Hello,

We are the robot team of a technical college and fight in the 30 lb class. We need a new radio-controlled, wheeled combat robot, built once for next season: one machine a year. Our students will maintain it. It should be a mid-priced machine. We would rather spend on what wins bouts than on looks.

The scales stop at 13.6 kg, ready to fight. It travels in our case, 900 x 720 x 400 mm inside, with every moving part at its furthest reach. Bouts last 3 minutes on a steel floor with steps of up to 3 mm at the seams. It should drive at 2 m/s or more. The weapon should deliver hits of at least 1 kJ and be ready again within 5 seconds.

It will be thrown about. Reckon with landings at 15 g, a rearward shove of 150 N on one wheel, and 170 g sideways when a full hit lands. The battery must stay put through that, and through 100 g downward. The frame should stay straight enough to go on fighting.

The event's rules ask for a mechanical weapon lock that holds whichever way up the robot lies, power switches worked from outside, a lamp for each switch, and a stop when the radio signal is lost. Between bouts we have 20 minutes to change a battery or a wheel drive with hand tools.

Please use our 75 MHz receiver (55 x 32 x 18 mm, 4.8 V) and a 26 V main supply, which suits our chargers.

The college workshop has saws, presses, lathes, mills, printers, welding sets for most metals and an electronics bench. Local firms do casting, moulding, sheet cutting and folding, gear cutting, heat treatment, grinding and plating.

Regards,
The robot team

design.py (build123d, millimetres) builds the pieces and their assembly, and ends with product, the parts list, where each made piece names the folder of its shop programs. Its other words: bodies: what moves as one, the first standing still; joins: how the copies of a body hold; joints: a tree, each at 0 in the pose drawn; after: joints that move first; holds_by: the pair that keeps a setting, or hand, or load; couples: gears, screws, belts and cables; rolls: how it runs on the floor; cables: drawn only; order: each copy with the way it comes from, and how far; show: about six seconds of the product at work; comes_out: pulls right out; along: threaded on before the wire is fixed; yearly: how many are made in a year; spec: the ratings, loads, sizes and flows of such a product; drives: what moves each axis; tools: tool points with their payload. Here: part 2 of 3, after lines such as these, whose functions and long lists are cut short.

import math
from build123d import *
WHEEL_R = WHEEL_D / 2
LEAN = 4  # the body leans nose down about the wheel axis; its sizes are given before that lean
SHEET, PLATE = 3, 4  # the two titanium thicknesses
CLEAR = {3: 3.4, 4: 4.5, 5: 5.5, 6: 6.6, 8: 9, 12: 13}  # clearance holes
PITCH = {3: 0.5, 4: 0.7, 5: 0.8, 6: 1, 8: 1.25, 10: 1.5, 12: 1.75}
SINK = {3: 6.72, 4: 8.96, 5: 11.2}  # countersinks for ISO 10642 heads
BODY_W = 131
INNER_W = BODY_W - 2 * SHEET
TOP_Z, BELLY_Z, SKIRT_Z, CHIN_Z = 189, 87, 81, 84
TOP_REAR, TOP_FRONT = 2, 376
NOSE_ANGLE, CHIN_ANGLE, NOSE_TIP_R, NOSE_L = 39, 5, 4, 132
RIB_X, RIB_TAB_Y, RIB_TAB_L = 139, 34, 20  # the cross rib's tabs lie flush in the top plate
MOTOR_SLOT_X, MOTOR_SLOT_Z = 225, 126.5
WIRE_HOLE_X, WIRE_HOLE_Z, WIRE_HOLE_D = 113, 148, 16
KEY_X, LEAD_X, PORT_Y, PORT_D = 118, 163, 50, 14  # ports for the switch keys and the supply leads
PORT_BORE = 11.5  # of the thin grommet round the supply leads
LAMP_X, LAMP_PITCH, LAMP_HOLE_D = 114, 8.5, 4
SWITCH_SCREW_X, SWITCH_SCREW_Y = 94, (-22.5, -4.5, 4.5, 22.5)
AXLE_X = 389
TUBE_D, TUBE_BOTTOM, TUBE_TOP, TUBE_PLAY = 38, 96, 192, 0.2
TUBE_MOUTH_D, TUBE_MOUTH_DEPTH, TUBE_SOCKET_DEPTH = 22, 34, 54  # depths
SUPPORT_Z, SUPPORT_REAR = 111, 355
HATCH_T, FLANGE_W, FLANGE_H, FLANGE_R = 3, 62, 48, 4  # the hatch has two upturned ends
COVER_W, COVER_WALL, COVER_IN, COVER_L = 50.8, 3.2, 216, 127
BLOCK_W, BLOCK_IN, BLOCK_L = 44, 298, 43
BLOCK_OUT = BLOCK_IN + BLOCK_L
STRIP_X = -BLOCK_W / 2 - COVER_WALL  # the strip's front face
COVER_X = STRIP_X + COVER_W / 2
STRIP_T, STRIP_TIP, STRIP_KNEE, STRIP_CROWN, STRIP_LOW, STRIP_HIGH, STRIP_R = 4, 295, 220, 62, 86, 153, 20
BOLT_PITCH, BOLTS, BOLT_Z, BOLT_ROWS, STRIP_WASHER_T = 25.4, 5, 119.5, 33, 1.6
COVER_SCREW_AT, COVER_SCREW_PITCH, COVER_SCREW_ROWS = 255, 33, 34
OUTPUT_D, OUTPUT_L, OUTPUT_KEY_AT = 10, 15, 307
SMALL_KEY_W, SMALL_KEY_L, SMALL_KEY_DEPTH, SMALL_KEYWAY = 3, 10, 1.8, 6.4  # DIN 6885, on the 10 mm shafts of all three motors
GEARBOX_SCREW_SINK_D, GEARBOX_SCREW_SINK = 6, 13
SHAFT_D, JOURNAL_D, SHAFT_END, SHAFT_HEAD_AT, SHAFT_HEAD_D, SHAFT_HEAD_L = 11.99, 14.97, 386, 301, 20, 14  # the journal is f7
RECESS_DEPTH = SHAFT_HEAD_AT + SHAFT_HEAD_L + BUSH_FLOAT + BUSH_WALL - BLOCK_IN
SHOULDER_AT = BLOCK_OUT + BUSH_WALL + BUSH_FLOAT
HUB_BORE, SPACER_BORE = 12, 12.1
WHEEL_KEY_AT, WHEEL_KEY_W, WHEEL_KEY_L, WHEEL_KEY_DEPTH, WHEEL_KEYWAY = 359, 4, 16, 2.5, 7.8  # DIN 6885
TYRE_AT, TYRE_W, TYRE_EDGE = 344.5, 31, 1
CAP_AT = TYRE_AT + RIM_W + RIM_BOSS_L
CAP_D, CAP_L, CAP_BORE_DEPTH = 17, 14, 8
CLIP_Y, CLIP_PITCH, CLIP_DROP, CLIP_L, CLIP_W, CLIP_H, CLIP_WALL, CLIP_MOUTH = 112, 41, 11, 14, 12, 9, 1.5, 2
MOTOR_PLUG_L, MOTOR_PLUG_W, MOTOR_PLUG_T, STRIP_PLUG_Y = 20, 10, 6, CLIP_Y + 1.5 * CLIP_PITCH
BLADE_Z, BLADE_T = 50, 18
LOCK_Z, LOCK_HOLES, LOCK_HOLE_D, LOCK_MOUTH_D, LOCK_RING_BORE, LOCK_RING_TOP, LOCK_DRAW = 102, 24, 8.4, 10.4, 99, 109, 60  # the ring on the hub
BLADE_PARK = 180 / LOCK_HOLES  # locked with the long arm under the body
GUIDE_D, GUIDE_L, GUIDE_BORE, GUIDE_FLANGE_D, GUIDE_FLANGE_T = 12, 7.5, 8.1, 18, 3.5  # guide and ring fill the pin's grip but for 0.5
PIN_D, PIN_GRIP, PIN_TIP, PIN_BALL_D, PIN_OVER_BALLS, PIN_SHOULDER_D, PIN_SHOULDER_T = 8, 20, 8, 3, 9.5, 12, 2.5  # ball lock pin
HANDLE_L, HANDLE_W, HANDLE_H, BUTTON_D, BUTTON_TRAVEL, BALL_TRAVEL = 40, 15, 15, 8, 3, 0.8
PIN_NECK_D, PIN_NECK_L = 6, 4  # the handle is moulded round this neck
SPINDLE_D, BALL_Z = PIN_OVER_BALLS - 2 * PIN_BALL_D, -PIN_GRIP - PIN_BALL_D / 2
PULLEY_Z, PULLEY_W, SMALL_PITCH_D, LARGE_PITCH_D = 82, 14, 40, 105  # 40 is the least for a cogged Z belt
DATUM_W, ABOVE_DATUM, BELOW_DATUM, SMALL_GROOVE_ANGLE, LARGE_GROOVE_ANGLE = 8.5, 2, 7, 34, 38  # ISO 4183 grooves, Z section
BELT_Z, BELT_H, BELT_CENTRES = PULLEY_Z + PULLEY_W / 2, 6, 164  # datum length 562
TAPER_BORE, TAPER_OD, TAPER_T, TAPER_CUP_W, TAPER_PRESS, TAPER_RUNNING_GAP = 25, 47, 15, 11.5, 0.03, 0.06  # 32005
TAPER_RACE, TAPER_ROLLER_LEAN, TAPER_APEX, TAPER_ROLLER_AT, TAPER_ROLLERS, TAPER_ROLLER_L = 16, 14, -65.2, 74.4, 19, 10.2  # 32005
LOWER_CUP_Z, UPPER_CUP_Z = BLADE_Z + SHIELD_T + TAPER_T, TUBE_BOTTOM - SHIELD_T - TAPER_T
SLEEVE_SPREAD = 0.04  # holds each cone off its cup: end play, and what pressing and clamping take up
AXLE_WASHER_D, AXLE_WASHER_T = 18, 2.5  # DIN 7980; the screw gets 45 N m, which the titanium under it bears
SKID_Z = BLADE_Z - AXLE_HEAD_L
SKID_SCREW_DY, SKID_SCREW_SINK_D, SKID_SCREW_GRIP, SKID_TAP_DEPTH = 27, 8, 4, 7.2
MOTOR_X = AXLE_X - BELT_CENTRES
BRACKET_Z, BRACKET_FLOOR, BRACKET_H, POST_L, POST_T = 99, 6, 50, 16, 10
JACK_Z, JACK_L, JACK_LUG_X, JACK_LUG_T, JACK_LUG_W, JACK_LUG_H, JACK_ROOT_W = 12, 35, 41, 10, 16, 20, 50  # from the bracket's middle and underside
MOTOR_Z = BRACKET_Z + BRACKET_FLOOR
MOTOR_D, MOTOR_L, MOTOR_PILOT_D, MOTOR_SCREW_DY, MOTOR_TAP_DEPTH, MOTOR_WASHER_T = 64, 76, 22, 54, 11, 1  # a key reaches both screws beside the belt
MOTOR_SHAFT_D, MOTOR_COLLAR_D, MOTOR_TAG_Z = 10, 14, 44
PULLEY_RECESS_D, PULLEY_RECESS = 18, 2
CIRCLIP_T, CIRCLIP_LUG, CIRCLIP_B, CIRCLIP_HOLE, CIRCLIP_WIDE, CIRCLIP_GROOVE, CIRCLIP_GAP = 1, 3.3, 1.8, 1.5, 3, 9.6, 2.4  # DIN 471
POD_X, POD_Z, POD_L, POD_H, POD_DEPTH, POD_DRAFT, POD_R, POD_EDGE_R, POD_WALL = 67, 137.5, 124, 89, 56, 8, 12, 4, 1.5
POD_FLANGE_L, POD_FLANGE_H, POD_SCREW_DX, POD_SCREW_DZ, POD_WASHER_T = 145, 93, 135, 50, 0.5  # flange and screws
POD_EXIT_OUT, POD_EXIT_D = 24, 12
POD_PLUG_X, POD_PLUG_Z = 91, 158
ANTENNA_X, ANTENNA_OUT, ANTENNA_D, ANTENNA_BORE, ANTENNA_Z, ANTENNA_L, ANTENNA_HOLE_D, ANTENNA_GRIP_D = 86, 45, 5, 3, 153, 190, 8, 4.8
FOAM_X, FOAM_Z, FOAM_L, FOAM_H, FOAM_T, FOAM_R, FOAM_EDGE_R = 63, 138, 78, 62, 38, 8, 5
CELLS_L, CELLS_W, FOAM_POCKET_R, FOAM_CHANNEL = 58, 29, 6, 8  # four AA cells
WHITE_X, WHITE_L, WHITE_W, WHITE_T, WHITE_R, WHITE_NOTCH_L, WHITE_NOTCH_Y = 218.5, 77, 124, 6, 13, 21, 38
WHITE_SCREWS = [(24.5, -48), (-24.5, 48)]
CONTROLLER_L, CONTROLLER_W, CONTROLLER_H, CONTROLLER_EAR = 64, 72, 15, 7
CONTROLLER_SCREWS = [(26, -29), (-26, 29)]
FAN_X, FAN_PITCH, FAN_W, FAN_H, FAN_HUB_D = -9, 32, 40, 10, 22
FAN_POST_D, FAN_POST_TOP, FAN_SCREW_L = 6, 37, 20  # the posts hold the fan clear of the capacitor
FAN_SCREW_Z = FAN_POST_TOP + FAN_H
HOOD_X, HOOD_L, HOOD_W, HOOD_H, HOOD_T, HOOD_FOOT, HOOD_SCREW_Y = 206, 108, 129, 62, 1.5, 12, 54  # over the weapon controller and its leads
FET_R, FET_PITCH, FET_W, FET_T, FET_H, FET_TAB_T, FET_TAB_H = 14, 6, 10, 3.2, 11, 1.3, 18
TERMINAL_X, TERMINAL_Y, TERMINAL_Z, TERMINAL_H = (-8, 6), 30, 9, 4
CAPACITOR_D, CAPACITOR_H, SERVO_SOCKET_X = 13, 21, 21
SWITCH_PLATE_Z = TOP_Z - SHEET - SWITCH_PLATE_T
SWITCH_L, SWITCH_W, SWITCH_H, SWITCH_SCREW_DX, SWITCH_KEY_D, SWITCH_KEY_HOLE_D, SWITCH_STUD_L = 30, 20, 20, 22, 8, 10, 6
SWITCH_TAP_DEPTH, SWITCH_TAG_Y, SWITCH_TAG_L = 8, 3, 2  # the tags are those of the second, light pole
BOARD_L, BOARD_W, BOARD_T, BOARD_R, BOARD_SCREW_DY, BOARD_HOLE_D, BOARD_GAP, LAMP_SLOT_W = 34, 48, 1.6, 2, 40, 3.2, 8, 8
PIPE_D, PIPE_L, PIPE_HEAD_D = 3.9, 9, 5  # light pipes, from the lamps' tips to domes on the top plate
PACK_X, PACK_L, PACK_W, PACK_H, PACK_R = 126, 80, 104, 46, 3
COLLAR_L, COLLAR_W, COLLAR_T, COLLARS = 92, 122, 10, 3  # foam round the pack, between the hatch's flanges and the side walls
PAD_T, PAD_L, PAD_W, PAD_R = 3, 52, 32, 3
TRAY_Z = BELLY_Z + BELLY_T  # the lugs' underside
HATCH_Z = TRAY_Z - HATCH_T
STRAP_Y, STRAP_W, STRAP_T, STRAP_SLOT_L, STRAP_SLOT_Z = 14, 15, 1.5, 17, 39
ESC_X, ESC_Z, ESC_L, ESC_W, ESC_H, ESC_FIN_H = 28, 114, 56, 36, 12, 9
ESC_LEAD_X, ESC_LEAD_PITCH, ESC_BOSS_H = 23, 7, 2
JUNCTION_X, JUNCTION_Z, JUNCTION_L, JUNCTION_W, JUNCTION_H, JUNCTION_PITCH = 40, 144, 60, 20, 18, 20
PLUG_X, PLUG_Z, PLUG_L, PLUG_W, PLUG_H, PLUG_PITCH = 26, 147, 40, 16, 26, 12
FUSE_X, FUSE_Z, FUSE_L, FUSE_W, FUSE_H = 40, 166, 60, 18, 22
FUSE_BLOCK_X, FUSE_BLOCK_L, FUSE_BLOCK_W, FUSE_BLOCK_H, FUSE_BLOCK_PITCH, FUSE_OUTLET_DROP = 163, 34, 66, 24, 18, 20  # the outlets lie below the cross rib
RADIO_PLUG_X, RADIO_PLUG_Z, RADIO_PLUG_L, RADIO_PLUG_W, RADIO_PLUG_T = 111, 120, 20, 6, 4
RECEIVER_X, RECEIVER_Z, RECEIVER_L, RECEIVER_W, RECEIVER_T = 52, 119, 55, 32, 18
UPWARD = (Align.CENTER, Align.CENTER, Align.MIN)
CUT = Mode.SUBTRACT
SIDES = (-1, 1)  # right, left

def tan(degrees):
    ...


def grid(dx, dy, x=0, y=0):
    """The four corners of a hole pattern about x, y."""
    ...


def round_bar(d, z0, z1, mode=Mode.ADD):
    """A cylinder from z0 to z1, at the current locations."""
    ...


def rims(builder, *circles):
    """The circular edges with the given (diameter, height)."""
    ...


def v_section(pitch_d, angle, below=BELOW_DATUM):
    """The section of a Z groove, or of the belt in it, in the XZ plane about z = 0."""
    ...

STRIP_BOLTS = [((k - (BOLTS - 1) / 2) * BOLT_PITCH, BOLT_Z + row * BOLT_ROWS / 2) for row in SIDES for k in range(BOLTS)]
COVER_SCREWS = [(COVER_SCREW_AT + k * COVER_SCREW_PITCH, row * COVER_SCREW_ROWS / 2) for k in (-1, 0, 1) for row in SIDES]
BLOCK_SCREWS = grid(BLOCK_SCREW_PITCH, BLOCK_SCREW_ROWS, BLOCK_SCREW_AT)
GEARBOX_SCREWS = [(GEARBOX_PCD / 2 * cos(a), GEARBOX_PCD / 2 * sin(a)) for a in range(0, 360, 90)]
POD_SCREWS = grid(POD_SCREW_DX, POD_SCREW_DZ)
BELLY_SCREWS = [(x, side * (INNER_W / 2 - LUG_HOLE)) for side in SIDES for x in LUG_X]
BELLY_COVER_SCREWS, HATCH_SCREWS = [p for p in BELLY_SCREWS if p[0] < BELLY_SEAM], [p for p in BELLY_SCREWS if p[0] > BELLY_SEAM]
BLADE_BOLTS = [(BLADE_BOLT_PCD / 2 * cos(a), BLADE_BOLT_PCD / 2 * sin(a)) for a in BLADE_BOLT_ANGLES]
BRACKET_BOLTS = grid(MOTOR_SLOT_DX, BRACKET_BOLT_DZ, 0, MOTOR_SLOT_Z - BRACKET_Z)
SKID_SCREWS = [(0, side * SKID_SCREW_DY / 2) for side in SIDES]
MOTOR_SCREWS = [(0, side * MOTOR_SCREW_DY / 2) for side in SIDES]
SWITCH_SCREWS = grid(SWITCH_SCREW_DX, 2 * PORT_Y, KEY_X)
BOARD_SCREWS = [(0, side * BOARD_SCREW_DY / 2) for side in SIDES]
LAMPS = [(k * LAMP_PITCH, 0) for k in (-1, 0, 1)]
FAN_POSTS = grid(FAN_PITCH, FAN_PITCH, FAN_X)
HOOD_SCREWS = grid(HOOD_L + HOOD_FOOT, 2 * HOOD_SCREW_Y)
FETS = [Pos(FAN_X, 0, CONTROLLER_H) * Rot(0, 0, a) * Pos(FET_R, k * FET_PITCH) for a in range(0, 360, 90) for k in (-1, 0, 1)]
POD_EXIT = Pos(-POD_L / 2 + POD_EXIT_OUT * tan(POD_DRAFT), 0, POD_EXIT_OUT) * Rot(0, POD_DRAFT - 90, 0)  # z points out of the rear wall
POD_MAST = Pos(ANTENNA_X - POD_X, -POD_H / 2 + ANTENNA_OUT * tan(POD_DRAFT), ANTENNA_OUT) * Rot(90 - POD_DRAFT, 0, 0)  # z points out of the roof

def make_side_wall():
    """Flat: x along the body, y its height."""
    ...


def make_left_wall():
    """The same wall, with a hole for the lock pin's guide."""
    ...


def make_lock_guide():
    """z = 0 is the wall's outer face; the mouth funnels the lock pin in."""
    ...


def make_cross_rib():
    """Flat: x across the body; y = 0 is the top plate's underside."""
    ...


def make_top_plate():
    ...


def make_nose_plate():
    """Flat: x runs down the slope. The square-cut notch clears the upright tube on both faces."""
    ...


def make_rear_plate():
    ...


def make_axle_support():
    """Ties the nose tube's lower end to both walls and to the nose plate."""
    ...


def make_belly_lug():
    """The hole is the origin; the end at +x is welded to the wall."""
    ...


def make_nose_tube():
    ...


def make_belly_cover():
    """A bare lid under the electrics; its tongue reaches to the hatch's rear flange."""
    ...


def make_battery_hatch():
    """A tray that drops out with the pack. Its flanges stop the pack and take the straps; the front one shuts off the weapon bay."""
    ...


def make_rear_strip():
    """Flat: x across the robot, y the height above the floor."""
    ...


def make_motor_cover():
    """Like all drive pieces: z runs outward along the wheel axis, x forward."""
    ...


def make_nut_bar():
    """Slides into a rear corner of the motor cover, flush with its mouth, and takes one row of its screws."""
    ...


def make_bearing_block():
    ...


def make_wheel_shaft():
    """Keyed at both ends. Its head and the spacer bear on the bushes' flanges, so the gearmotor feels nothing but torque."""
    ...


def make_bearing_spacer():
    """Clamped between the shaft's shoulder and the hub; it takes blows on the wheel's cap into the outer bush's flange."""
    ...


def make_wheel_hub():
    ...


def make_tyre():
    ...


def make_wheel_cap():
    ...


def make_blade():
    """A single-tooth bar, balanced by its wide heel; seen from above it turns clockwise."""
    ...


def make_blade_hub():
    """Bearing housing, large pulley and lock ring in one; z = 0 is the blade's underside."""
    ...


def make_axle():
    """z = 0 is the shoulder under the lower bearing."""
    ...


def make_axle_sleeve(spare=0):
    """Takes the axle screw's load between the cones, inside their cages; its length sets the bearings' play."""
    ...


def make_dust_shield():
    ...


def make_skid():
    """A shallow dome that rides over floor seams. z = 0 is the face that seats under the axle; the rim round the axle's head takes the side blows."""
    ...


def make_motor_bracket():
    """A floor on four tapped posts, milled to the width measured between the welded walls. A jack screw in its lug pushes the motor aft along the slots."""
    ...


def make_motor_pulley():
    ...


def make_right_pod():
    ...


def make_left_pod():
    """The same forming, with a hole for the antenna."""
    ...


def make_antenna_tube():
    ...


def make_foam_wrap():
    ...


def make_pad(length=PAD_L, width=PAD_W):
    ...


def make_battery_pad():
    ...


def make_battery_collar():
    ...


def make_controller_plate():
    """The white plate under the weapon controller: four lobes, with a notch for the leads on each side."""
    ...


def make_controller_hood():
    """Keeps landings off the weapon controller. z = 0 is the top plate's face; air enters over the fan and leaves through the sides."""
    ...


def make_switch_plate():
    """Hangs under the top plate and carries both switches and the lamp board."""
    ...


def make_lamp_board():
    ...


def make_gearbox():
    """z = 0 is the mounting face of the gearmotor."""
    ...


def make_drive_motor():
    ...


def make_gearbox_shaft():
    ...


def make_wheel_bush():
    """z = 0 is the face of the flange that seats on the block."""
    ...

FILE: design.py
def pin_neck(mode):
    """The end of the lock pin that lies in its handle."""
    round_bar(PIN_NECK_D, PIN_SHOULDER_T, PIN_SHOULDER_T + PIN_NECK_L, mode)
    round_bar(PIN_D, PIN_SHOULDER_T + PIN_NECK_L, PIN_SHOULDER_T + HANDLE_H / 2, mode)


def make_lock_pin():
    """z = 0 is the shoulder that seats on the guide."""
    with BuildPart() as pin:
        round_bar(PIN_D, -PIN_GRIP - PIN_TIP, 0)
        chamfer(rims(pin, (PIN_D, -PIN_GRIP - PIN_TIP)), 0.15 * PIN_D)
        round_bar(PIN_SHOULDER_D, 0, PIN_SHOULDER_T)
        pin_neck(Mode.ADD)
        round_bar(SPINDLE_D + 0.1, -PIN_GRIP - PIN_TIP, HANDLE_H, CUT)
        with Locations((0, 0, BALL_Z)):
            Cylinder(PIN_BALL_D / 2 + 0.02, PIN_D, rotation=(0, 90, 0), mode=CUT)
    return pin.part


def make_lock_ball():
    with BuildPart() as ball:
        Sphere(PIN_BALL_D / 2)
    return ball.part


def make_lock_handle():
    top = PIN_SHOULDER_T + HANDLE_H
    with BuildPart() as handle:
        with BuildSketch(Plane.XY.offset(PIN_SHOULDER_T)):
            SlotOverall(HANDLE_L, HANDLE_W)
        extrude(amount=HANDLE_H)
        fillet(handle.edges().group_by(Axis.Z)[0] + handle.edges().group_by(Axis.Z)[-1], 1.5)
        pin_neck(CUT)
        round_bar(SPINDLE_D + 0.1, PIN_SHOULDER_T, top, CUT)
        round_bar(BUTTON_D + 0.2, top - BUTTON_TRAVEL - 2, top, CUT)
    return handle.part


def make_lock_button():
    """Its spindle holds both balls out; pressed against the unit's own spring, it lets them sink into its groove."""
    top, groove = PIN_SHOULDER_T + HANDLE_H, BALL_Z + BUTTON_TRAVEL - PIN_BALL_D / 2
    with BuildPart() as button:
        round_bar(BUTTON_D, top - 2, top + BUTTON_TRAVEL + 1)
        fillet(button.edges().group_by(Axis.Z)[-1], 0.6)
        round_bar(SPINDLE_D, groove + PIN_BALL_D, top)
        round_bar(SPINDLE_D - 2 * BALL_TRAVEL, groove, top)
        round_bar(SPINDLE_D, BALL_Z - PIN_BALL_D / 2, groove)
    return button.part


def make_weapon_motor():
    """z = 0 is the mounting face; the shaft points down."""
    with BuildPart() as motor:
        round_bar(MOTOR_D, 0, MOTOR_L)
        chamfer(motor.edges().filter_by(GeomType.CIRCLE), 1)
        for z in (10, MOTOR_L - 18):  # joints of the end bells
            round_bar(MOTOR_D, z, z + 0.6, CUT)
            round_bar(MOTOR_D - 1, z, z + 0.6)
        round_bar(MOTOR_PILOT_D, -3, 0)
        round_bar(MOTOR_COLLAR_D + 0.1, -3, MOTOR_L - 6, CUT)
        with Locations(MOTOR_SCREWS):
            round_bar(5, 0, MOTOR_TAP_DEPTH, CUT)
        with Locations((WHITE_X - MOTOR_X, MOTOR_D / 2 + 5, MOTOR_TAG_Z - 12)):
            Box(22, 24, 12, align=UPWARD)  # terminal block
    return motor.part


def make_weapon_rotor():
    shoulder, groove, end = (PULLEY_Z + up - MOTOR_Z for up in (PULLEY_W, PULLEY_RECESS, 0))
    with BuildPart() as rotor:
        round_bar(MOTOR_COLLAR_D, shoulder, MOTOR_L - 6)
        round_bar(MOTOR_SHAFT_D - 0.02, end, shoulder)
        round_bar(MOTOR_SHAFT_D, groove - CIRCLIP_T - 0.1, groove, CUT)
        round_bar(CIRCLIP_GROOVE, end, groove)
        with BuildSketch(Plane.YZ.offset(MOTOR_SHAFT_D / 2 - SMALL_KEY_DEPTH)):
            with Locations((0, shoulder - 1 - SMALL_KEY_L / 2)):
                SlotOverall(SMALL_KEY_L, SMALL_KEY_W, rotation=90)
        extrude(amount=SMALL_KEY_W, mode=CUT)
    return rotor.part


def make_v_belt():
    """The small pulley turns about the origin, the large one further along x. The flanks close up to each groove's angle as the belt bends."""
    leaves = 90 + math.degrees(math.asin((LARGE_PITCH_D - SMALL_PITCH_D) / 2 / BELT_CENTRES))
    small, large = v_section(SMALL_PITCH_D, SMALL_GROOVE_ANGLE, BELT_H - ABOVE_DATUM), v_section(LARGE_PITCH_D, LARGE_GROOVE_ANGLE, BELT_H - ABOVE_DATUM)
    with BuildPart() as belt:
        revolve(Rot(0, 0, leaves) * small, Axis.Z, 360 - 2 * leaves)
        for side in SIDES:
            loft([Rot(0, 0, side * leaves) * small, Pos(BELT_CENTRES, 0) * Rot(0, 0, side * leaves) * large], ruled=True)
        revolve(Pos(BELT_CENTRES, 0) * Rot(0, 0, -leaves) * large, Axis((BELT_CENTRES, 0, 0), (0, 0, 1)), 2 * leaves)
    return belt.part


def make_taper_cup():
    """z = 0 is the cup's back."""
    with BuildPart() as cup:
        round_bar(TAPER_OD, 0, TAPER_CUP_W)
        fillet(rims(cup, (TAPER_OD, 0)), 0.6)
        Cone(*[TAPER_RUNNING_GAP + (z - TAPER_APEX) * tan(TAPER_RACE) for z in (0, TAPER_CUP_W)], TAPER_CUP_W, align=UPWARD, mode=CUT)
    return cup.part


def make_taper_cone():
    """Inner ring with its rollers; its back is at the bearing's full width."""
    half = TAPER_RACE - TAPER_ROLLER_LEAN
    low, high = 1.5, TAPER_T - 2
    r_low, r_high = ((z - TAPER_APEX) * tan(TAPER_ROLLER_LEAN - half) + 0.5 for z in (low, high))
    with BuildPart() as cone:
        with BuildSketch(Plane.XZ):
            Polygon((TAPER_BORE / 2, 0), (r_low, 0), (r_low, low), (r_high, high), (r_high + 1.4, high + 0.8),
                    (r_high + 1.4, TAPER_T), (TAPER_BORE / 2, TAPER_T), align=None)
        revolve(axis=Axis.Z)
        fillet(rims(cone, (TAPER_BORE, TAPER_T)), 0.6)
        with Locations([Rot(0, 0, 360 * k / TAPER_ROLLERS) * Pos(0, 0, TAPER_APEX) * Rot(0, TAPER_ROLLER_LEAN, 0) * Pos(0, 0, TAPER_ROLLER_AT) for k in range(TAPER_ROLLERS)]):
            Cone((TAPER_ROLLER_AT - TAPER_ROLLER_L / 2) * tan(half), (TAPER_ROLLER_AT + TAPER_ROLLER_L / 2) * tan(half), TAPER_ROLLER_L)
    return cone.part


def make_ring(bore, outside, width):
    """A washer or a spacer."""
    with BuildPart() as ring:
        round_bar(outside, 0, width)
        round_bar(bore, 0, width, CUT)
    return ring.part


def make_light_pipe():
    """z = 0 is the top plate's face."""
    with BuildPart() as pipe:
        Sphere(PIPE_HEAD_D / 2, arc_size1=0, align=UPWARD)
        round_bar(PIPE_D, -PIPE_L, 0)
    return pipe.part


def make_key(width, length):
    """DIN 6885 A."""
    with BuildPart() as key:
        with BuildSketch():
            SlotOverall(length, width)
        extrude(amount=width)
        chamfer(key.faces().sort_by(Axis.Z)[0].edges() + key.faces().sort_by(Axis.Z)[-1].edges(), 0.2)
    return key.part


def make_circlip():
    inner, across = CIRCLIP_GROOVE / 2, (CIRCLIP_GAP + CIRCLIP_WIDE) / 2
    down = math.sqrt((inner + CIRCLIP_LUG - CIRCLIP_HOLE) ** 2 - across ** 2)
    with BuildPart() as ring:
        with BuildSketch() as flat:
            with Locations((0, 0.2 * CIRCLIP_B)):
                Circle(inner + 0.8 * CIRCLIP_B)  # off centre: the ring thins towards its lugs
            with Locations((-across, -0.6 * inner), (across, -0.6 * inner)):
                Rectangle(CIRCLIP_WIDE, inner + CIRCLIP_LUG, align=(Align.CENTER, Align.MAX))
            Circle(inner + CIRCLIP_LUG, mode=Mode.INTERSECT)
            Circle(inner, mode=CUT)
            Rectangle(CIRCLIP_GAP, inner + 2 * CIRCLIP_LUG, align=(Align.CENTER, Align.MAX), mode=CUT)
            fillet(flat.vertices(), 0.15 * CIRCLIP_B)
            with Locations((-across, -down), (across, -down)):
                Circle(CIRCLIP_HOLE / 2, mode=CUT)  # for the pliers
        extrude(amount=CIRCLIP_T)
    return ring.part


def make_lock_washer():
    """Pressed flat; its section is square."""
    with BuildPart() as washer:
        round_bar(AXLE_WASHER_D, 0, AXLE_WASHER_T)
        round_bar(AXLE_WASHER_D - 2 * AXLE_WASHER_T, 0, AXLE_WASHER_T, CUT)
        with Locations(Location((AXLE_WASHER_D / 2, 0, AXLE_WASHER_T / 2), (30, 0, 0))):
            Box(AXLE_WASHER_D / 2, 0.4, 4 * AXLE_WASHER_T, mode=CUT)  # the slanting split
    return washer.part


def make_controller_case():
    with BuildPart() as case:
        with BuildSketch():
            RectangleRounded(CONTROLLER_L, CONTROLLER_W, 2)
        extrude(amount=CONTROLLER_H)
        chamfer(case.faces().sort_by(Axis.Z)[-1].edges(), 0.8)
        with Locations([(sum(TERMINAL_X) / 2, side * CONTROLLER_W / 2, TERMINAL_Z) for side in SIDES]):
            Box(28, 24, CONTROLLER_H, align=UPWARD, mode=CUT)  # terminal bays
        with Locations((CONTROLLER_L / 2 - 7, 0, CONTROLLER_H - 6)):
            Box(4, 14, 6, align=UPWARD, mode=CUT)  # lamp and set-up button
        with Locations((SERVO_SOCKET_X, CONTROLLER_W / 2, 6)):
            Box(9, 8, 4, align=UPWARD, mode=CUT)  # servo lead socket
        with Locations((-CONTROLLER_L / 2, 0, 4)):
            Box(1.2, 48, 8, align=UPWARD, mode=CUT)  # label field
        with Locations([(x, y, CONTROLLER_H) for x, y in CONTROLLER_SCREWS]):
            CounterBoreHole(CLEAR[3] / 2, 3.5, CONTROLLER_H - CONTROLLER_EAR, CONTROLLER_H)
        with Locations(FAN_POSTS):
            round_bar(FAN_POST_D, CONTROLLER_H - 1, FAN_POST_TOP)
            round_bar(3, FAN_SCREW_Z - FAN_SCREW_L - 3, FAN_POST_TOP, CUT)
        with Locations(FETS):
            Box(FET_W, FET_T, FET_H, align=UPWARD)  # the transistors' bodies
    return case.part


def make_controller_fan():
    """z = 0 is the face that seats on the posts."""
    with BuildPart() as fan:
        with BuildSketch():
            RectangleRounded(FAN_W, FAN_W, 3)
            Circle(FAN_W / 2 - 1, mode=CUT)
            with Locations(grid(FAN_PITCH, FAN_PITCH)):
                Circle(CLEAR[3] / 2, mode=CUT)
        extrude(amount=FAN_H)
        Box(FAN_W - 1, 3, 1.5, align=UPWARD)  # struts
        Box(3, FAN_W - 1, 1.5, align=UPWARD)
        round_bar(FAN_HUB_D, 0, FAN_H - 1)
    return fan.part


def make_transistor_tab():
    with BuildPart() as tab:
        with BuildSketch(Plane.XZ.offset(FET_T / 2)):
            Rectangle(FET_W, FET_TAB_H, align=(Align.CENTER, Align.MIN))
            with Locations((0, FET_TAB_H - 3)):
                Circle(1.8, mode=CUT)
        extrude(amount=FET_TAB_T)
    return tab.part


def make_capacitor():
    with BuildPart() as can:
        round_bar(CAPACITOR_D, 0, CAPACITOR_H)
        fillet(rims(can, (CAPACITOR_D, CAPACITOR_H)), 1)
    return can.part


def make_controller_terminal():
    with BuildPart() as terminal:
        Box(9, 9, 1.5, align=UPWARD)
        round_bar(7, 1.5, TERMINAL_H)
        fillet(rims(terminal, (7, TERMINAL_H)), 1)
        with Locations((0, 0, TERMINAL_H)):
            Box(7, 1, 2, mode=CUT)
    return terminal.part


def make_drive_controller():
    with BuildPart() as case:
        with BuildSketch():
            RectangleRounded(ESC_L, ESC_W, 2)
        extrude(amount=ESC_H)
        with Locations((0, 0, ESC_H)), GridLocations(0, 5.5, 1, 7):
            Box(32, 1.6, ESC_FIN_H, align=UPWARD)  # heat sink
        with Locations([(end * ESC_LEAD_X, 0, ESC_H) for end in SIDES]):
            Box(7, 3 * ESC_LEAD_PITCH, ESC_BOSS_H, align=UPWARD)  # its flying leads are potted in here
    return case.part


def make_block(length, width, height, radius):
    """A boxed unit with rounded edges."""
    with BuildPart() as block:
        Box(length, width, height, align=UPWARD)
        fillet(block.edges(), radius)
    return block.part


def make_battery_strap():
    """Over the pack and through a slot in each flange, where it turns back on itself; z = 0 is the hatch's underside."""
    rise, span = HATCH_T + PAD_T + PACK_H - STRAP_SLOT_Z, COLLAR_L + 2 * HATCH_T
    with BuildPart() as strap:
        with BuildSketch(Plane.XZ):
            with Locations((0, STRAP_SLOT_Z)):
                Rectangle(span + 2 * STRAP_T, FLANGE_H - STRAP_SLOT_Z, align=(Align.CENTER, Align.MIN))
                with Locations((0, STRAP_T)):
                    Rectangle(span, FLANGE_H, align=(Align.CENTER, Align.MIN), mode=CUT)
                RectangleRounded(PACK_L + 2 * STRAP_T, 2 * (rise + STRAP_T), PACK_R + STRAP_T)
                RectangleRounded(PACK_L, 2 * rise, PACK_R, mode=CUT)
                Rectangle(span, FLANGE_H, align=(Align.CENTER, Align.MAX), mode=CUT)
        extrude(amount=STRAP_W / 2, both=True)
    return strap.part


def make_covered_block(length, width, height):
    """A base and its clip-on lid, which hides every terminal."""
    with BuildPart() as block:
        Box(length, width, height, align=UPWARD)
        chamfer(block.edges().filter_by(Axis.Z), 2)
        chamfer(block.faces().sort_by(Axis.Z)[-1].edges(), 1)
        with BuildSketch(Plane.XY.offset(height / 4)):
            Rectangle(length, width)
            RectangleRounded(length - 1, width - 1, 3, mode=CUT)
        extrude(amount=0.6, mode=CUT)  # the lid's joint
    return block.part


def make_switch():
    """z = 0 is the mounting face; the key screw enters from above."""
    with BuildPart() as switch:
        with Locations((0, 0, -SWITCH_H)):
            Box(SWITCH_L, SWITCH_W, SWITCH_H, align=UPWARD)
        chamfer(switch.edges().filter_by(Axis.Z), 1.5)
        with Locations((0, 0, -SWITCH_H / 2)):
            Cylinder(3, SWITCH_L + 2 * SWITCH_STUD_L, rotation=(0, 90, 0))  # terminal studs
        round_bar(SWITCH_KEY_D + 0.1, -6, 0, CUT)
        with Locations([(side * SWITCH_SCREW_DX / 2, 0) for side in SIDES]):
            round_bar(3, -SWITCH_TAP_DEPTH, 0, CUT)
        with Locations([(0, side * SWITCH_TAG_Y, -SWITCH_H - SWITCH_TAG_L) for side in SIDES]):
            Box(2.8, 0.8, SWITCH_TAG_L, align=UPWARD)
    return switch.part


def make_switch_screw():
    with BuildPart() as screw:
        round_bar(SWITCH_KEY_D, -6, 4)
        hex_socket(4, 4, 4)
    return screw.part


def make_grommet(hole, bore, panel, lip=2, lean=0, proud=2):
    """The panel lies between z = 0 and z = -panel; a tube that leans in the bore takes the rubber with it."""
    with BuildPart() as grommet:
        round_bar(hole + 2 * lip, -panel - proud, proud)
        fillet(grommet.edges().filter_by(GeomType.CIRCLE), 0.4 * proud)
        round_bar(hole + 2 * lip, -panel, 0, CUT)
        round_bar(hole, -panel, 0)
        with Locations(Rot(lean, 0, 0)):
            round_bar(bore, -panel - 3, 3, CUT)
    return grommet.part


def make_cable_clip():
    """Stuck on by z = 0; the leads run along x, and snap in through the mouth."""
    with BuildPart() as clip:
        with BuildSketch(Plane.YZ) as section:
            Rectangle(CLIP_W, CLIP_H, align=(Align.CENTER, Align.MIN))
            fillet(section.vertices().group_by(Axis.Y)[-1], 3)
            with Locations((0, CLIP_H / 2)):
                RectangleRounded(CLIP_W - 2 * CLIP_WALL, CLIP_H - 2 * CLIP_WALL, 2, mode=CUT)
                Rectangle(CLIP_MOUTH, CLIP_H, align=(Align.CENTER, Align.MIN), mode=CUT)
        extrude(amount=CLIP_L / 2, both=True)
    return clip.part


# ---------------------------------------------------------------- fasteners: z = 0 is the face that bears on the work, or the top of a sunk head
CAP_HEADS = {3: (5.5, 2.5), 4: (7, 3), 8: (13, 6), 12: (18, 10)}  # diameter, key
BUTTON_HEADS = {3: (5.7, 1.65, 2), 4: (7.6, 2.2, 2.5), 5: (9.5, 2.75, 3), 6: (10.5, 3.3, 4)}  # diameter, height, key
SUNK_KEYS = {3: 2, 4: 2.5, 5: 3}
LOCKNUTS = {4: (7, 3.2, 5), 6: (10, 5.2, 7)}  # across flats, height of the hexagon, height
HEX_FLATS, HEX_HEAD_H, HEX_NUT_H = 10, 4, 5.2  # M6


def hex_socket(key, top, depth):
    with BuildSketch(Plane.XY.offset(top), mode=Mode.PRIVATE) as hexagon:
        RegularPolygon(key / 2, 6, major_radius=False)
    extrude(hexagon.sketch, amount=-depth, mode=CUT)


def make_cap_screw(d, length):
    head_d, key = CAP_HEADS[d]
    with BuildPart() as screw:
        round_bar(d, -length, 0)
        round_bar(head_d, 0, d)
        chamfer(rims(screw, (d, -length), (head_d, d)), d / 10)
        hex_socket(key, d, d / 2)
    return screw.part


def make_button_screw(d, length):
    head_d, height, key = BUTTON_HEADS[d]
    with BuildPart() as screw:
        with BuildSketch(Plane.XZ):
            with BuildLine():
                Polyline((0.35 * d, height), (0, height), (0, -length), (0.4 * d, -length), (d / 2, d / 10 - length), (d / 2, 0), (head_d / 2, 0), (head_d / 2, 0.15 * height))
                RadiusArc((head_d / 2, 0.15 * height), (0.35 * d, height), -0.6 * head_d)
            make_face()
        revolve(axis=Axis.Z)
        hex_socket(key, height, 0.6 * height)
    return screw.part


def make_sunk_screw(d, length):
    head_h = (SINK[d] - d) / 2
    with BuildPart() as screw:
        round_bar(d, -length, -head_h)
        chamfer(rims(screw, (d, -length)), d / 10)
        with Locations((0, 0, -head_h)):
            Cone(d / 2, SINK[d] / 2, head_h, align=UPWARD)
        hex_socket(SUNK_KEYS[d], 0, 0.7 * head_h)
    return screw.part


def make_fan_screw():
    with BuildPart() as screw:
        round_bar(3, -FAN_SCREW_L, 0)
        round_bar(5.6, 0, 2.4)
        fillet(rims(screw, (5.6, 2.4)), 1.2)
        with Locations((0, 0, 2.4)):
            Box(3, 0.7, 2.4, mode=CUT)
            Box(0.7, 3, 2.4, mode=CUT)
    return screw.part


def make_jack_screw():
    with BuildPart() as screw:
        with BuildSketch():
            RegularPolygon(HEX_FLATS / 2, 6, major_radius=False)
        extrude(amount=HEX_HEAD_H)
        round_bar(6, -JACK_L, 0)
        chamfer(rims(screw, (6, -JACK_L)), 0.6)
    return screw.part


def make_jack_nut():
    with BuildPart() as nut:
        with BuildSketch():
            RegularPolygon(HEX_FLATS / 2, 6, major_radius=False)
            Circle(6 / 2, mode=CUT)
        extrude(amount=HEX_NUT_H)
    return nut.part


def make_locknut(d):
    flats, hexagon, height = LOCKNUTS[d]
    with BuildPart() as nut:
        with BuildSketch():
            RegularPolygon(flats / 2, 6, major_radius=False)
        extrude(amount=hexagon)
        round_bar(0.94 * flats, hexagon, height)
        fillet(rims(nut, (0.94 * flats, height)), 0.1 * flats)
        round_bar(d, 0, height, CUT)
    return nut.part


# ---------------------------------------------------------------- places
BODY = Pos(0, 0, WHEEL_R) * Rot(0, LEAN, 0) * Pos(0, 0, -WHEEL_R)
FLIP, AFT, AHEAD = Rot(180, 0, 0), Rot(0, -90, 0), Rot(0, 90, 0)  # turn z down, to the rear, forward
OUTWARD = {side: Rot(-90 * side, 0, 0) for side in SIDES}  # turns z away from the centre line
DRIVES = [Pos(0, 0, WHEEL_R) * OUTWARD[side] for side in SIDES]
STRIP = Location(Plane((STRIP_X - STRIP_T, 0, 0), (0, 1, 0), (1, 0, 0)))
AXLE = BODY * Pos(AXLE_X, 0)
SPINNER = AXLE * Pos(0, 0, BLADE_Z) * Rot(0, 0, BLADE_PARK)
TAPERS = [AXLE * Pos(0, 0, LOWER_CUP_Z) * FLIP, AXLE * Pos(0, 0, UPPER_CUP_Z)]
BRACKET = BODY * Pos(MOTOR_SLOT_X, 0, BRACKET_Z)
MOTOR = BODY * Pos(MOTOR_X, 0)
WHITE = BODY * Pos(WHITE_X, 0, TOP_Z)
CONTROLLER = WHITE * Pos(0, 0, WHITE_T)
SWITCHES = [BODY * Pos(KEY_X, side * PORT_Y, SWITCH_PLATE_Z) for side in SIDES]
BOARD_Z = SWITCH_PLATE_Z - BOARD_GAP - BOARD_T
STRIP_SLOPE = math.degrees(math.atan((STRIP_HIGH - WHEEL_R - COVER_W / 2) / (STRIP_KNEE - STRIP_CROWN)))


def on_wall(side, x, z, out=0):
    """A place on a side wall's outer face, with z pointing outward."""
    return BODY * Pos(x, side * (BODY_W / 2 + out), z) * OUTWARD[side]


def in_wall(side, x, z, off=0):
    """A place on a side wall's inner face, with z pointing inward."""
    return on_wall(side, x, z, -SHEET - off) * FLIP


def along_strip(side, y):
    """The middle of the leads that follow the strip's upper edge."""
    return Vector(STRIP_X + MOTOR_PLUG_T / 2, side * y, STRIP_HIGH - CLIP_DROP - (y - STRIP_CROWN) * tan(STRIP_SLOPE))


def on_strip(side, y):
    """A place on the strip's front face under those leads, with x along them."""
    return Pos(along_strip(side, y)) * Rot(-side * STRIP_SLOPE, 0, 0) * AHEAD * Rot(0, 0, 90) * Pos(0, 0, -MOTOR_PLUG_T / 2)


PODS = [on_wall(side, POD_X, POD_Z) for side in SIDES]
LOCK = on_wall(1, AXLE_X, LOCK_Z, GUIDE_FLANGE_T)
LOCK_BALLS = [LOCK * Pos(side * (PIN_OVER_BALLS - PIN_BALL_D) / 2, 0, BALL_Z) for side in SIDES]

if __name__ == "__main__":
    belly_lug, pad, battery_collar, dust_shield, nut_bar = make_belly_lug(), make_pad(), make_battery_collar(), make_dust_shield(), make_nut_bar()
    motor_cover, bearing_block, wheel_shaft, bearing_spacer = make_motor_cover(), make_bearing_block(), make_wheel_shaft(), make_bearing_spacer()
    wheel_hub, tyre, wheel_cap, wheel_key = make_wheel_hub(), make_tyre(), make_wheel_cap(), make_key(WHEEL_KEY_W, WHEEL_KEY_L)
    gearbox, drive_motor, gearbox_shaft, small_key = make_gearbox(), make_drive_motor(), make_gearbox_shaft(), make_key(SMALL_KEY_W, SMALL_KEY_L)
    wheel_bush, taper_cup, taper_cone, lock_ball = make_wheel_bush(), make_taper_cup(), make_taper_cone(), make_lock_ball()
    transistor_tab, controller_terminal, fan_screw = make_transistor_tab(), make_controller_terminal(), make_fan_screw()
    drive_controller, switch, switch_screw, battery_strap = make_drive_controller(), make_switch(), make_switch_screw(), make_battery_strap()
    wall_grommet, pod_grommet, cable_clip = make_grommet(WIRE_HOLE_D, 12, SHEET, 1.5), make_grommet(POD_EXIT_D, 8, POD_WALL), make_cable_clip()
    light_pipe, motor_plug = make_light_pipe(), make_block(MOTOR_PLUG_L, MOTOR_PLUG_W, MOTOR_PLUG_T, 1)
    strip_bolt, strip_washer, strip_nut, plate_nut = make_button_screw(6, 20), make_ring(6.4, 12, STRIP_WASHER_T), make_locknut(6), make_locknut(4)
    cover_screw, block_screw, gearbox_screw, cap_screw = make_cap_screw(4, 12), make_sunk_screw(4, 12), make_cap_screw(3, 35), make_sunk_screw(5, 16)
    blade_bolt, bracket_bolt, motor_screw, belly_screw = make_cap_screw(8, 35), make_button_screw(6, 16), make_button_screw(5, 16), make_button_screw(4, 8)
    pod_screw, plate_screw, controller_screw, top_screw = make_button_screw(3, 5), make_sunk_screw(4, 16), make_cap_screw(3, 16), make_cap_screw(4, 12)
    switch_fixing, board_screw, board_spacer = make_sunk_screw(3, 14), make_button_screw(3, 16), make_ring(3.2, 6, BOARD_GAP)
    skid_screw, motor_washer, pod_washer = make_cap_screw(4, 10), make_ring(5.3, 10, MOTOR_WASHER_T), make_ring(3.2, 7, POD_WASHER_T)

    assembly = Compound(children=[
        BODY * Pos(0, -INNER_W / 2) * Rot(90, 0, 0) * make_side_wall(),  # Side wall-1
        BODY * Pos(0, BODY_W / 2) * Rot(90, 0, 0) * make_left_wall(),  # Left wall-1
        on_wall(1, AXLE_X, LOCK_Z) * make_lock_guide(),  # Lock guide-1
        BODY * Plane((RIB_X - SHEET / 2, 0, TOP_Z - SHEET), (0, 1, 0), (1, 0, 0)).location * make_cross_rib(),  # Cross rib-1
        BODY * Pos(0, 0, TOP_Z - SHEET) * make_top_plate(),  # Top plate-1
        BODY * Pos(TOP_FRONT, 0, TOP_Z) * Rot(0, NOSE_ANGLE, 0) * Pos(0, 0, -SHEET) * make_nose_plate(),  # Nose plate-1
        STRIP * Pos(0, 0, STRIP_T) * make_rear_plate(),  # Rear plate-1
        BODY * Pos(0, 0, SUPPORT_Z) * make_axle_support(),  # Axle support-1
        *[BODY * Pos(x, y, TRAY_Z) * Rot(0, 0, math.copysign(90, y)) * belly_lug for x, y in BELLY_SCREWS],  # Belly lug
        AXLE * Pos(0, 0, TUBE_BOTTOM) * make_nose_tube(),  # Nose tube-1
        BODY * Pos(0, 0, BELLY_Z) * make_belly_cover(),  # Belly cover-1
        BODY * Pos(0, 0, HATCH_Z) * make_battery_hatch(),  # Battery hatch-1
        *[BODY * Pos(x, y, z) * FLIP * belly_screw for z, screws in ((BELLY_Z, BELLY_COVER_SCREWS), (HATCH_Z, HATCH_SCREWS)) for x, y in screws],  # Belly screw
        STRIP * make_rear_strip(),  # Rear strip-1
        *[STRIP * Pos(y, z, STRIP_T + PLATE) * strip_bolt for y, z in STRIP_BOLTS],  # Strip bolt
        *[STRIP * Pos(y, z) * FLIP * strip_washer for y, z in STRIP_BOLTS],  # Strip washer
        *[STRIP * Pos(y, z, -STRIP_WASHER_T) * FLIP * strip_nut for y, z in STRIP_BOLTS],  # Strip nut

        *[on_strip(side, CLIP_Y + k * CLIP_PITCH) * cable_clip for side in SIDES for k in range(3)],  # Cable clip
        *[on_strip(side, STRIP_PLUG_Y) * motor_plug for side in SIDES],  # Motor plug
        *[drive * Pos(COVER_X, 0, COVER_IN) * motor_cover for drive in DRIVES],  # Motor cover
        *[drive * Pos(STRIP_X - STRIP_T, up, out) * AFT * cover_screw for drive in DRIVES for out, up in COVER_SCREWS],  # Cover screw
        *[drive * Pos(STRIP_X + COVER_WALL, row * COVER_SCREW_ROWS / 2, COVER_SCREW_AT) * AHEAD * nut_bar for drive in DRIVES for row in SIDES],  # Nut bar
        *[drive * Pos(0, 0, BLOCK_IN) * bearing_block for drive in DRIVES],  # Bearing block
        *[drive * Pos(STRIP_X, up, out) * AFT * block_screw for drive in DRIVES for out, up in BLOCK_SCREWS],  # Block screw
        *[drive * Pos(0, 0, BLOCK_IN) * gearbox for drive in DRIVES],  # Gearbox
        *[drive * Pos(0, 0, BLOCK_IN) * drive_motor for drive in DRIVES],  # Drive motor
        *[drive * Pos(0, 0, BLOCK_IN) * gearbox_shaft for drive in DRIVES],  # Gearbox shaft
        *[drive * Pos(x, y, BLOCK_OUT - GEARBOX_SCREW_SINK) * gearbox_screw for drive in DRIVES for x, y in GEARBOX_SCREWS],  # Gearbox screw
        *[drive * Pos(OUTPUT_D / 2 - SMALL_KEY_DEPTH, 0, OUTPUT_KEY_AT) * AHEAD * small_key for drive in DRIVES],  # Gearbox key
        *[drive * seat * wheel_bush for drive in DRIVES for seat in (Pos(0, 0, BLOCK_IN + RECESS_DEPTH) * FLIP, Pos(0, 0, BLOCK_OUT))],  # Wheel bush
        *[drive * Pos(0, 0, SHOULDER_AT) * bearing_spacer for drive in DRIVES],  # Bearing spacer
        *[drive * Pos(0, 0, SHAFT_HEAD_AT) * wheel_shaft for drive in DRIVES],  # Wheel shaft
        *[drive * Pos(HUB_BORE / 2 - WHEEL_KEY_DEPTH, 0, WHEEL_KEY_AT) * AHEAD * wheel_key for drive in DRIVES],  # Wheel key
        *[drive * Pos(0, 0, TYRE_AT) * wheel_hub for drive in DRIVES],  # Wheel hub
        *[drive * Pos(0, 0, TYRE_AT) * tyre for drive in DRIVES],  # Tyre
        *[drive * Pos(0, 0, CAP_AT) * wheel_cap for drive in DRIVES],  # Wheel cap
        *[drive * Pos(0, 0, CAP_AT + CAP_L) * cap_screw for drive in DRIVES],  # Wheel screw
        SPINNER * make_blade(),  # Blade-1
        SPINNER * make_blade_hub(),  # Blade hub-1
        *[SPINNER * Pos(x, y) * FLIP * blade_bolt for x, y in BLADE_BOLTS],  # Blade bolt
        *[place * taper_cup for place in TAPERS],  # Taper bearing cup
        *[place * taper_cone for place in TAPERS],  # Taper bearing cone
        *[place * Pos(0, 0, TAPER_T) * dust_shield for place in TAPERS],  # Dust shield
        AXLE * Pos(0, 0, LOWER_CUP_Z - SLEEVE_SPREAD) * make_axle_sleeve(),  # Axle sleeve-1
        AXLE * Pos(0, 0, BLADE_Z) * make_axle(),  # Axle-1
        AXLE * Pos(0, 0, TUBE_TOP - TUBE_MOUTH_DEPTH) * make_lock_washer(),  # Axle washer-1
        AXLE * Pos(0, 0, TUBE_TOP - TUBE_MOUTH_DEPTH + AXLE_WASHER_T) * make_cap_screw(12, 35),  # Axle screw-1
        AXLE * Pos(0, 0, SKID_Z) * make_skid(),  # Skid-1
        *[AXLE * Pos(x, y, SKID_Z - SKID_SCREW_GRIP) * FLIP * skid_screw for x, y in SKID_SCREWS],  # Skid screw
        LOCK * make_lock_pin(),  # Lock pin-1
        LOCK * make_lock_handle(),  # Lock handle-1
        LOCK * make_lock_button(),  # Lock button-1
        *[place * lock_ball for place in LOCK_BALLS],  # Lock ball
        BRACKET * make_motor_bracket(),  # Motor bracket-1
        BRACKET * Pos(MOTOR_X - MOTOR_SLOT_X + MOTOR_D / 2 + JACK_L, 0, JACK_Z) * AHEAD * make_jack_screw(),  # Jack screw-1
        BRACKET * Pos(JACK_LUG_X + JACK_LUG_T, 0, JACK_Z) * AHEAD * make_jack_nut(),  # Jack nut-1
        *[on_wall(side, MOTOR_SLOT_X + x, BRACKET_Z + z) * bracket_bolt for side in SIDES for x, z in BRACKET_BOLTS],  # Bracket bolt
        MOTOR * Pos(0, 0, MOTOR_Z) * make_weapon_motor(),  # Weapon motor-1
        MOTOR * Pos(0, 0, MOTOR_Z) * make_weapon_rotor(),  # Weapon rotor-1
        *[MOTOR * Pos(x, y, BRACKET_Z) * FLIP * motor_washer for x, y in MOTOR_SCREWS],  # Motor washer
        *[MOTOR * Pos(x, y, BRACKET_Z - MOTOR_WASHER_T) * FLIP * motor_screw for x, y in MOTOR_SCREWS],  # Motor screw
        MOTOR * Pos(MOTOR_SHAFT_D / 2 - SMALL_KEY_DEPTH, 0, PULLEY_Z + PULLEY_W - 1 - SMALL_KEY_L / 2) * AHEAD * small_key,  # Motor key-1
        MOTOR * Pos(0, 0, PULLEY_Z) * make_motor_pulley(),  # Motor pulley-1
        MOTOR * Pos(0, 0, PULLEY_Z + PULLEY_RECESS - CIRCLIP_T) * make_circlip(),  # Pulley circlip-1
        MOTOR * Pos(0, 0, BELT_Z) * make_v_belt(),  # V-belt-1
        WHITE * make_controller_plate(),  # Controller plate-1
        *[CONTROLLER * Pos(x, y) * plate_screw for x, y in WHITE_SCREWS],  # Plate screw
        *[WHITE * Pos(x, y, -SHEET) * FLIP * plate_nut for x, y in WHITE_SCREWS],  # Plate nut
        CONTROLLER * make_controller_case(),  # Weapon controller-1
        *[CONTROLLER * place * transistor_tab for place in FETS],  # Transistor tab
        CONTROLLER * Pos(FAN_X, 0, CONTROLLER_H) * make_capacitor(),  # Capacitor-1
        *[CONTROLLER * Pos(x, side * TERMINAL_Y, TERMINAL_Z) * controller_terminal for side in SIDES for x in TERMINAL_X],  # Controller terminal
        CONTROLLER * Pos(FAN_X, 0, FAN_POST_TOP) * make_controller_fan(),  # Controller fan-1
        *[CONTROLLER * Pos(x, y, FAN_SCREW_Z) * fan_screw for x, y in FAN_POSTS],  # Fan screw
        *[CONTROLLER * Pos(x, y, CONTROLLER_EAR) * controller_screw for x, y in CONTROLLER_SCREWS],  # Controller screw
        BODY * Pos(HOOD_X, 0, TOP_Z) * make_controller_hood(),  # Controller hood-1
        *[BODY * Pos(HOOD_X + x, y, TOP_Z + HOOD_T) * belly_screw for x, y in HOOD_SCREWS],  # Hood screw
        BODY * Pos(0, 0, SWITCH_PLATE_Z) * make_switch_plate(),  # Switch plate-1
        *[BODY * Pos(SWITCH_SCREW_X, y, TOP_Z) * top_screw for y in SWITCH_SCREW_Y],  # Top screw
        *[place * switch for place in SWITCHES],  # Power switch
        *[place * switch_screw for place in SWITCHES],  # Switch key screw
        *[BODY * Pos(x, y, TOP_Z - SHEET) * switch_fixing for x, y in SWITCH_SCREWS],  # Switch screw
        BODY * Pos(LAMP_X, 0, BOARD_Z) * make_lamp_board(),  # Lamp board-1
        *[BODY * Pos(LAMP_X + x, y, BOARD_Z + BOARD_T) * board_spacer for x, y in BOARD_SCREWS],  # Board spacer
        *[BODY * Pos(LAMP_X + x, y, BOARD_Z) * FLIP * board_screw for x, y in BOARD_SCREWS],  # Board screw
        *[BODY * Pos(LAMP_X + x, y, TOP_Z) * light_pipe for x, y in LAMPS],  # Light pipe
        BODY * Pos(PACK_X, 0, TRAY_Z) * make_battery_pad(),  # Battery pad-1
        *[BODY * Pos(PACK_X, 0, TRAY_Z + PAD_T + k * COLLAR_T) * battery_collar for k in range(COLLARS)],  # Battery collar
        BODY * Pos(PACK_X, 0, TRAY_Z + PAD_T) * make_block(PACK_L, PACK_W, PACK_H, PACK_R),  # Battery pack-1
        *[BODY * Pos(PACK_X, side * STRAP_Y, HATCH_Z) * battery_strap for side in SIDES],  # Battery strap
        in_wall(1, PLUG_X, PLUG_Z) * make_block(PLUG_L, PLUG_H, PLUG_W, 1.5),  # Battery plug-1
        in_wall(-1, FUSE_X, FUSE_Z) * make_covered_block(FUSE_L, FUSE_H, FUSE_W),  # Main fuse-1
        BODY * Pos(FUSE_BLOCK_X, 0, TOP_Z - SHEET) * FLIP * make_covered_block(FUSE_BLOCK_L, FUSE_BLOCK_W, FUSE_BLOCK_H),  # Fuse block-1
        *[in_wall(side, ESC_X, ESC_Z) * pad for side in SIDES],  # Pad
        *[in_wall(side, ESC_X, ESC_Z, PAD_T) * drive_controller for side in SIDES],  # Drive controller
        in_wall(-1, JUNCTION_X, JUNCTION_Z) * make_covered_block(JUNCTION_L, JUNCTION_W, JUNCTION_H),  # Junction block-1
        PODS[0] * make_right_pod(),  # Right pod-1
        PODS[1] * make_left_pod(),  # Left pod-1
        *[on_wall(side, POD_PLUG_X, POD_PLUG_Z, POD_DEPTH - POD_WALL) * FLIP * motor_plug for side in SIDES],  # Pod plug
        *[pod * Pos(x, y, POD_WALL) * pod_washer for pod in PODS for x, y in POD_SCREWS],  # Pod washer
        *[pod * Pos(x, y, POD_WALL + POD_WASHER_T) * pod_screw for pod in PODS for x, y in POD_SCREWS],  # Pod screw
        *[pod * POD_EXIT * pod_grommet for pod in PODS],  # Pod grommet
        *[on_wall(side, WIRE_HOLE_X, WIRE_HOLE_Z) * wall_grommet for side in SIDES],  # Wall grommet
        WHITE * Pos(0, PORT_Y) * wall_grommet,  # Wall grommet-3
        BODY * Pos(LEAD_X, -PORT_Y, TOP_Z) * make_grommet(PORT_D, PORT_BORE, SHEET, 0.8, proud=1),  # Port grommet-1
        on_wall(-1, FOAM_X, FOAM_Z) * make_foam_wrap(),  # Foam wrap-1
        on_wall(-1, FOAM_X, FOAM_Z) * make_block(CELLS_L, CELLS_W, CELLS_W, FOAM_POCKET_R + 0.5),  # Receiver battery-1
        on_wall(-1, RADIO_PLUG_X, RADIO_PLUG_Z) * make_block(RADIO_PLUG_W, RADIO_PLUG_L, RADIO_PLUG_T, 0.5),  # Radio plug-1
        on_wall(1, RECEIVER_X, RECEIVER_Z) * pad,  # Pad-3
        on_wall(1, RECEIVER_X, RECEIVER_Z, PAD_T) * make_block(RECEIVER_L, RECEIVER_W, RECEIVER_T, 1.5),  # Receiver-1
        PODS[1] * POD_MAST * make_grommet(ANTENNA_HOLE_D, ANTENNA_GRIP_D, POD_WALL, 1, POD_DRAFT),  # Antenna grommet-1
        BODY * Pos(ANTENNA_X, BODY_W / 2 + ANTENNA_OUT, ANTENNA_Z) * make_antenna_tube(),  # Antenna tube-1
    ])


# ---------------------------------------------------------------- product
def at(x, y, z):
    """A point given in the body's sizes."""
    return (BODY * Pos(x, y, z)).position


def made(name, material, finish, **more):
    return {name: {"folder": name.lower().replace(" ", "_"), "material": material, "finish": finish, **more}}


def bought(name, what, finish, material=None, grams=None, **more):
    return {name: {"bought": what, "finish": finish, **({"material": material, "grams": grams} if material else {}), **more}}


def tapped(d, places, z0, z1):
    return [{"male": False, "d": d, "pitch": PITCH[d], "from": [x, y, z0], "to": [x, y, z1]} for x, y in places]


def copies(name, *numbers):
    return [f"{name}-{n}" for n in numbers]


def each(name, count, lot=1):
    """The copies of a piece in its lot-th set of count."""
    return copies(name, *range((lot - 1) * count + 1, lot * count + 1))


def lead(d, colour, *points):
    """A lead from corner to corner, with each corner rounded to a little over three diameters."""
    ways = [(b - a).normalized() for a, b in zip(points, points[1:])]
    through = [(points[0], ways[0])]
    for corner, before, after in zip(points[1:], ways, ways[1:]):
        back = 3.3 * d * tan(before.get_angle(after) / 2)
        through += [(corner - before * back, before), (corner + after * back, after)]
    through.append((points[-1], ways[-1]))
    return {"d": d, "finish": f"{colour} rubber", "through": [["frame", list(p), list(way)] for p, way in through]}


UP, FORWARD, LEFT = at(0, 0, 1) - at(0, 0, 0), at(1, 0, 0) - at(0, 0, 0), Vector(0, 1, 0)
REAR = Vector(-1, 0, 0)


def put(names, way=None, travel=None, **more):
    return {"put": [names] if isinstance(names, str) else names, **({"from": list(way), "travel": travel} if way else {}), **more}


def drive_steps(n, out):
    """One wheel drive, built aside; out points along its axis, away from the body."""
    return [
        {"group": f"gearmotor {n}", "steps": [put([f"Gearbox-{n}", f"Drive motor-{n}", f"Gearbox shaft-{n}"]), put(f"Gearbox key-{n}", -REAR, 10)]},
        {"group": f"wheel {n}", "steps": [put(f"Wheel hub-{n}"), put(f"Tyre-{n}", out, 40)]},
        {"group": f"gear unit {n}", "steps": [
            put(f"Bearing block-{n}"), put(f"Wheel bush-{2 * n - 1}", -out, 35), put(f"Wheel bush-{2 * n}", out, 15), put(f"Wheel shaft-{n}", -out, 95),
            put(f"@gearmotor {n}", -out, 25), put(each("Gearbox screw", 4, n), out, 60), put(f"Bearing spacer-{n}", out, 50)]},
        {"group": f"drive {n}", "steps": [
            put(f"Motor cover-{n}"), put(f"@gear unit {n}", out, 135), put(each("Block screw", 4, n), REAR, 20), put(each("Nut bar", 2, n), -out, 85),
            put(f"Wheel key-{n}", -REAR, 10), put(f"@wheel {n}", out, 50), put(f"Wheel cap-{n}", out, 15), put(f"Wheel screw-{n}", out, 25)]},
        put(f"@drive {n}", -REAR, 30), put(each("Cover screw", 6, n), REAR, 15)]


def wheel_body(n):
    return [f"{name}-{n}" for name in ("Wheel shaft", "Gearbox shaft", "Gearbox key", "Bearing spacer", "Wheel key", "Wheel hub", "Tyre", "Wheel cap", "Wheel screw")]


TITANIUM, TITANIUM_LOOK, ALUMINIUM = "titanium grade 5, Ti-6Al-4V", "#8c8468 metal", "aluminium 6061-T6"
GEARMOTOR = "planetary gear motor 37 mm, brushed, 24 V 100 W, 26:1, 750 rpm, 1 N m, keyed 10 mm shaft"
WEAPON_MOTOR = "brushed DC motor 64 x 76, 24 V 1200 W for 3 minutes, 8000 rpm, 1.4 N m"
WEAPON_CONTROLLER = "radio speed controller for brushed motors, Victor 885 type, with brake, failsafe and fan, 24 V 120 A"
TAPER = "taper roller bearing 32005, 25 x 47 x 15"
SWITCH = "hex-key power switch 48 V 120 A, with a second pole for 3 A"
LOCK_PIN = "push-button ball lock pin, 8 mm, grip 20, stainless, with T handle"
SMALL_KEY = "parallel key DIN6885 A 3 x 3 x 10, steel C45"
MOTOR_PLUG = "keyed two-pole motor connector 30 A, XT30 type, mated pair"
CONTROLLER_PARTS = ["Weapon controller-1", "Capacitor-1", *each("Transistor tab", 12), *each("Controller terminal", 4)]
WALLS = ["Side wall-1", "Left wall-1"]
LOCK_RELEASED = {"lock button": BUTTON_TRAVEL, "rear ball": BALL_TRAVEL, "front ball": BALL_TRAVEL}

HEAVY, MAIN, BRANCH, MOTOR_LEAD, SIGNAL, LAMP_LEAD, RADIO = 6, 5, 4, 3, 2, 1.5, 1.2  # silicone leads of 8, 10, 12 and 16 AWG; servo, lamp and radio supply leads
RED, ORANGE, BLUE, BLACK = "#d8281e", "#e8501c", "#7f92d8", "black"
STUD_Z, TAG_Z = SWITCH_PLATE_Z - SWITCH_H / 2, SWITCH_PLATE_Z - SWITCH_H - SWITCH_TAG_L
STUD_IN, STUD_OUT = (KEY_X + way * (SWITCH_L / 2 + SWITCH_STUD_L) for way in (-1, 1))
PLUG_Y, FUSE_Y, FUSE_BLOCK_Z = (INNER_W - PLUG_W) / 2, (FUSE_W - INNER_W) / 2, TOP_Z - SHEET - FUSE_OUTLET_DROP
TERMINAL_TOP = TOP_Z + WHITE_T + TERMINAL_Z + TERMINAL_H


def bus(k, off=0):
    """Entry k of the three in the junction block's lid, or a point off it."""
    return at(JUNCTION_X + k * JUNCTION_PITCH, JUNCTION_H + off - INNER_W / 2, JUNCTION_Z)


def fused(way, x=FUSE_BLOCK_X - FUSE_BLOCK_L / 2, z=FUSE_BLOCK_Z):
    """The outlet of one of the fuse block's four ways, counted from the right, or a point behind it. The right end feeds way 1, the left end the other three."""
    return at(x, (way - 2.5) * FUSE_BLOCK_PITCH, z)


def from_controller(side, end, pole, y):
    """A drive controller's flying lead, as far as y from the centre line; supply at the rear end, motor and signal in front."""
    return [at(ESC_X + end * ESC_LEAD_X, side * out, ESC_Z + pole * ESC_LEAD_PITCH) for out in (INNER_W / 2 - PAD_T - ESC_H - ESC_BOSS_H, y)]


def to_wall_way(side, pole, dx, dz):
    """From a drive controller's front end up and forward over the pack."""
    y = 21 + 6 * pole
    return *from_controller(side, 1, pole, y), at(ESC_X + ESC_LEAD_X, side * y, WIRE_HOLE_Z + dz), wall_way(dx, side * y, dz)


def wall_way(dx, y, dz):
    """A point in line with the side walls' grommets."""
    return at(WIRE_HOLE_X + dx, y, WIRE_HOLE_Z + dz)


def to_receiver(k, dx, dz):
    """Through the left grommet, over the drive leads and down into socket k of the receiver's four."""
    out, down, y, z = 82 + 2.5 * k, 90 + 2.5 * k, BODY_W / 2 + PAD_T + RECEIVER_T / 2, RECEIVER_Z - 3 - 3 * k
    return wall_way(dx, out, dz), at(down, out, WIRE_HOLE_Z + dz), at(down, y + 2, z), at(RECEIVER_X + RECEIVER_L / 2, y, z)
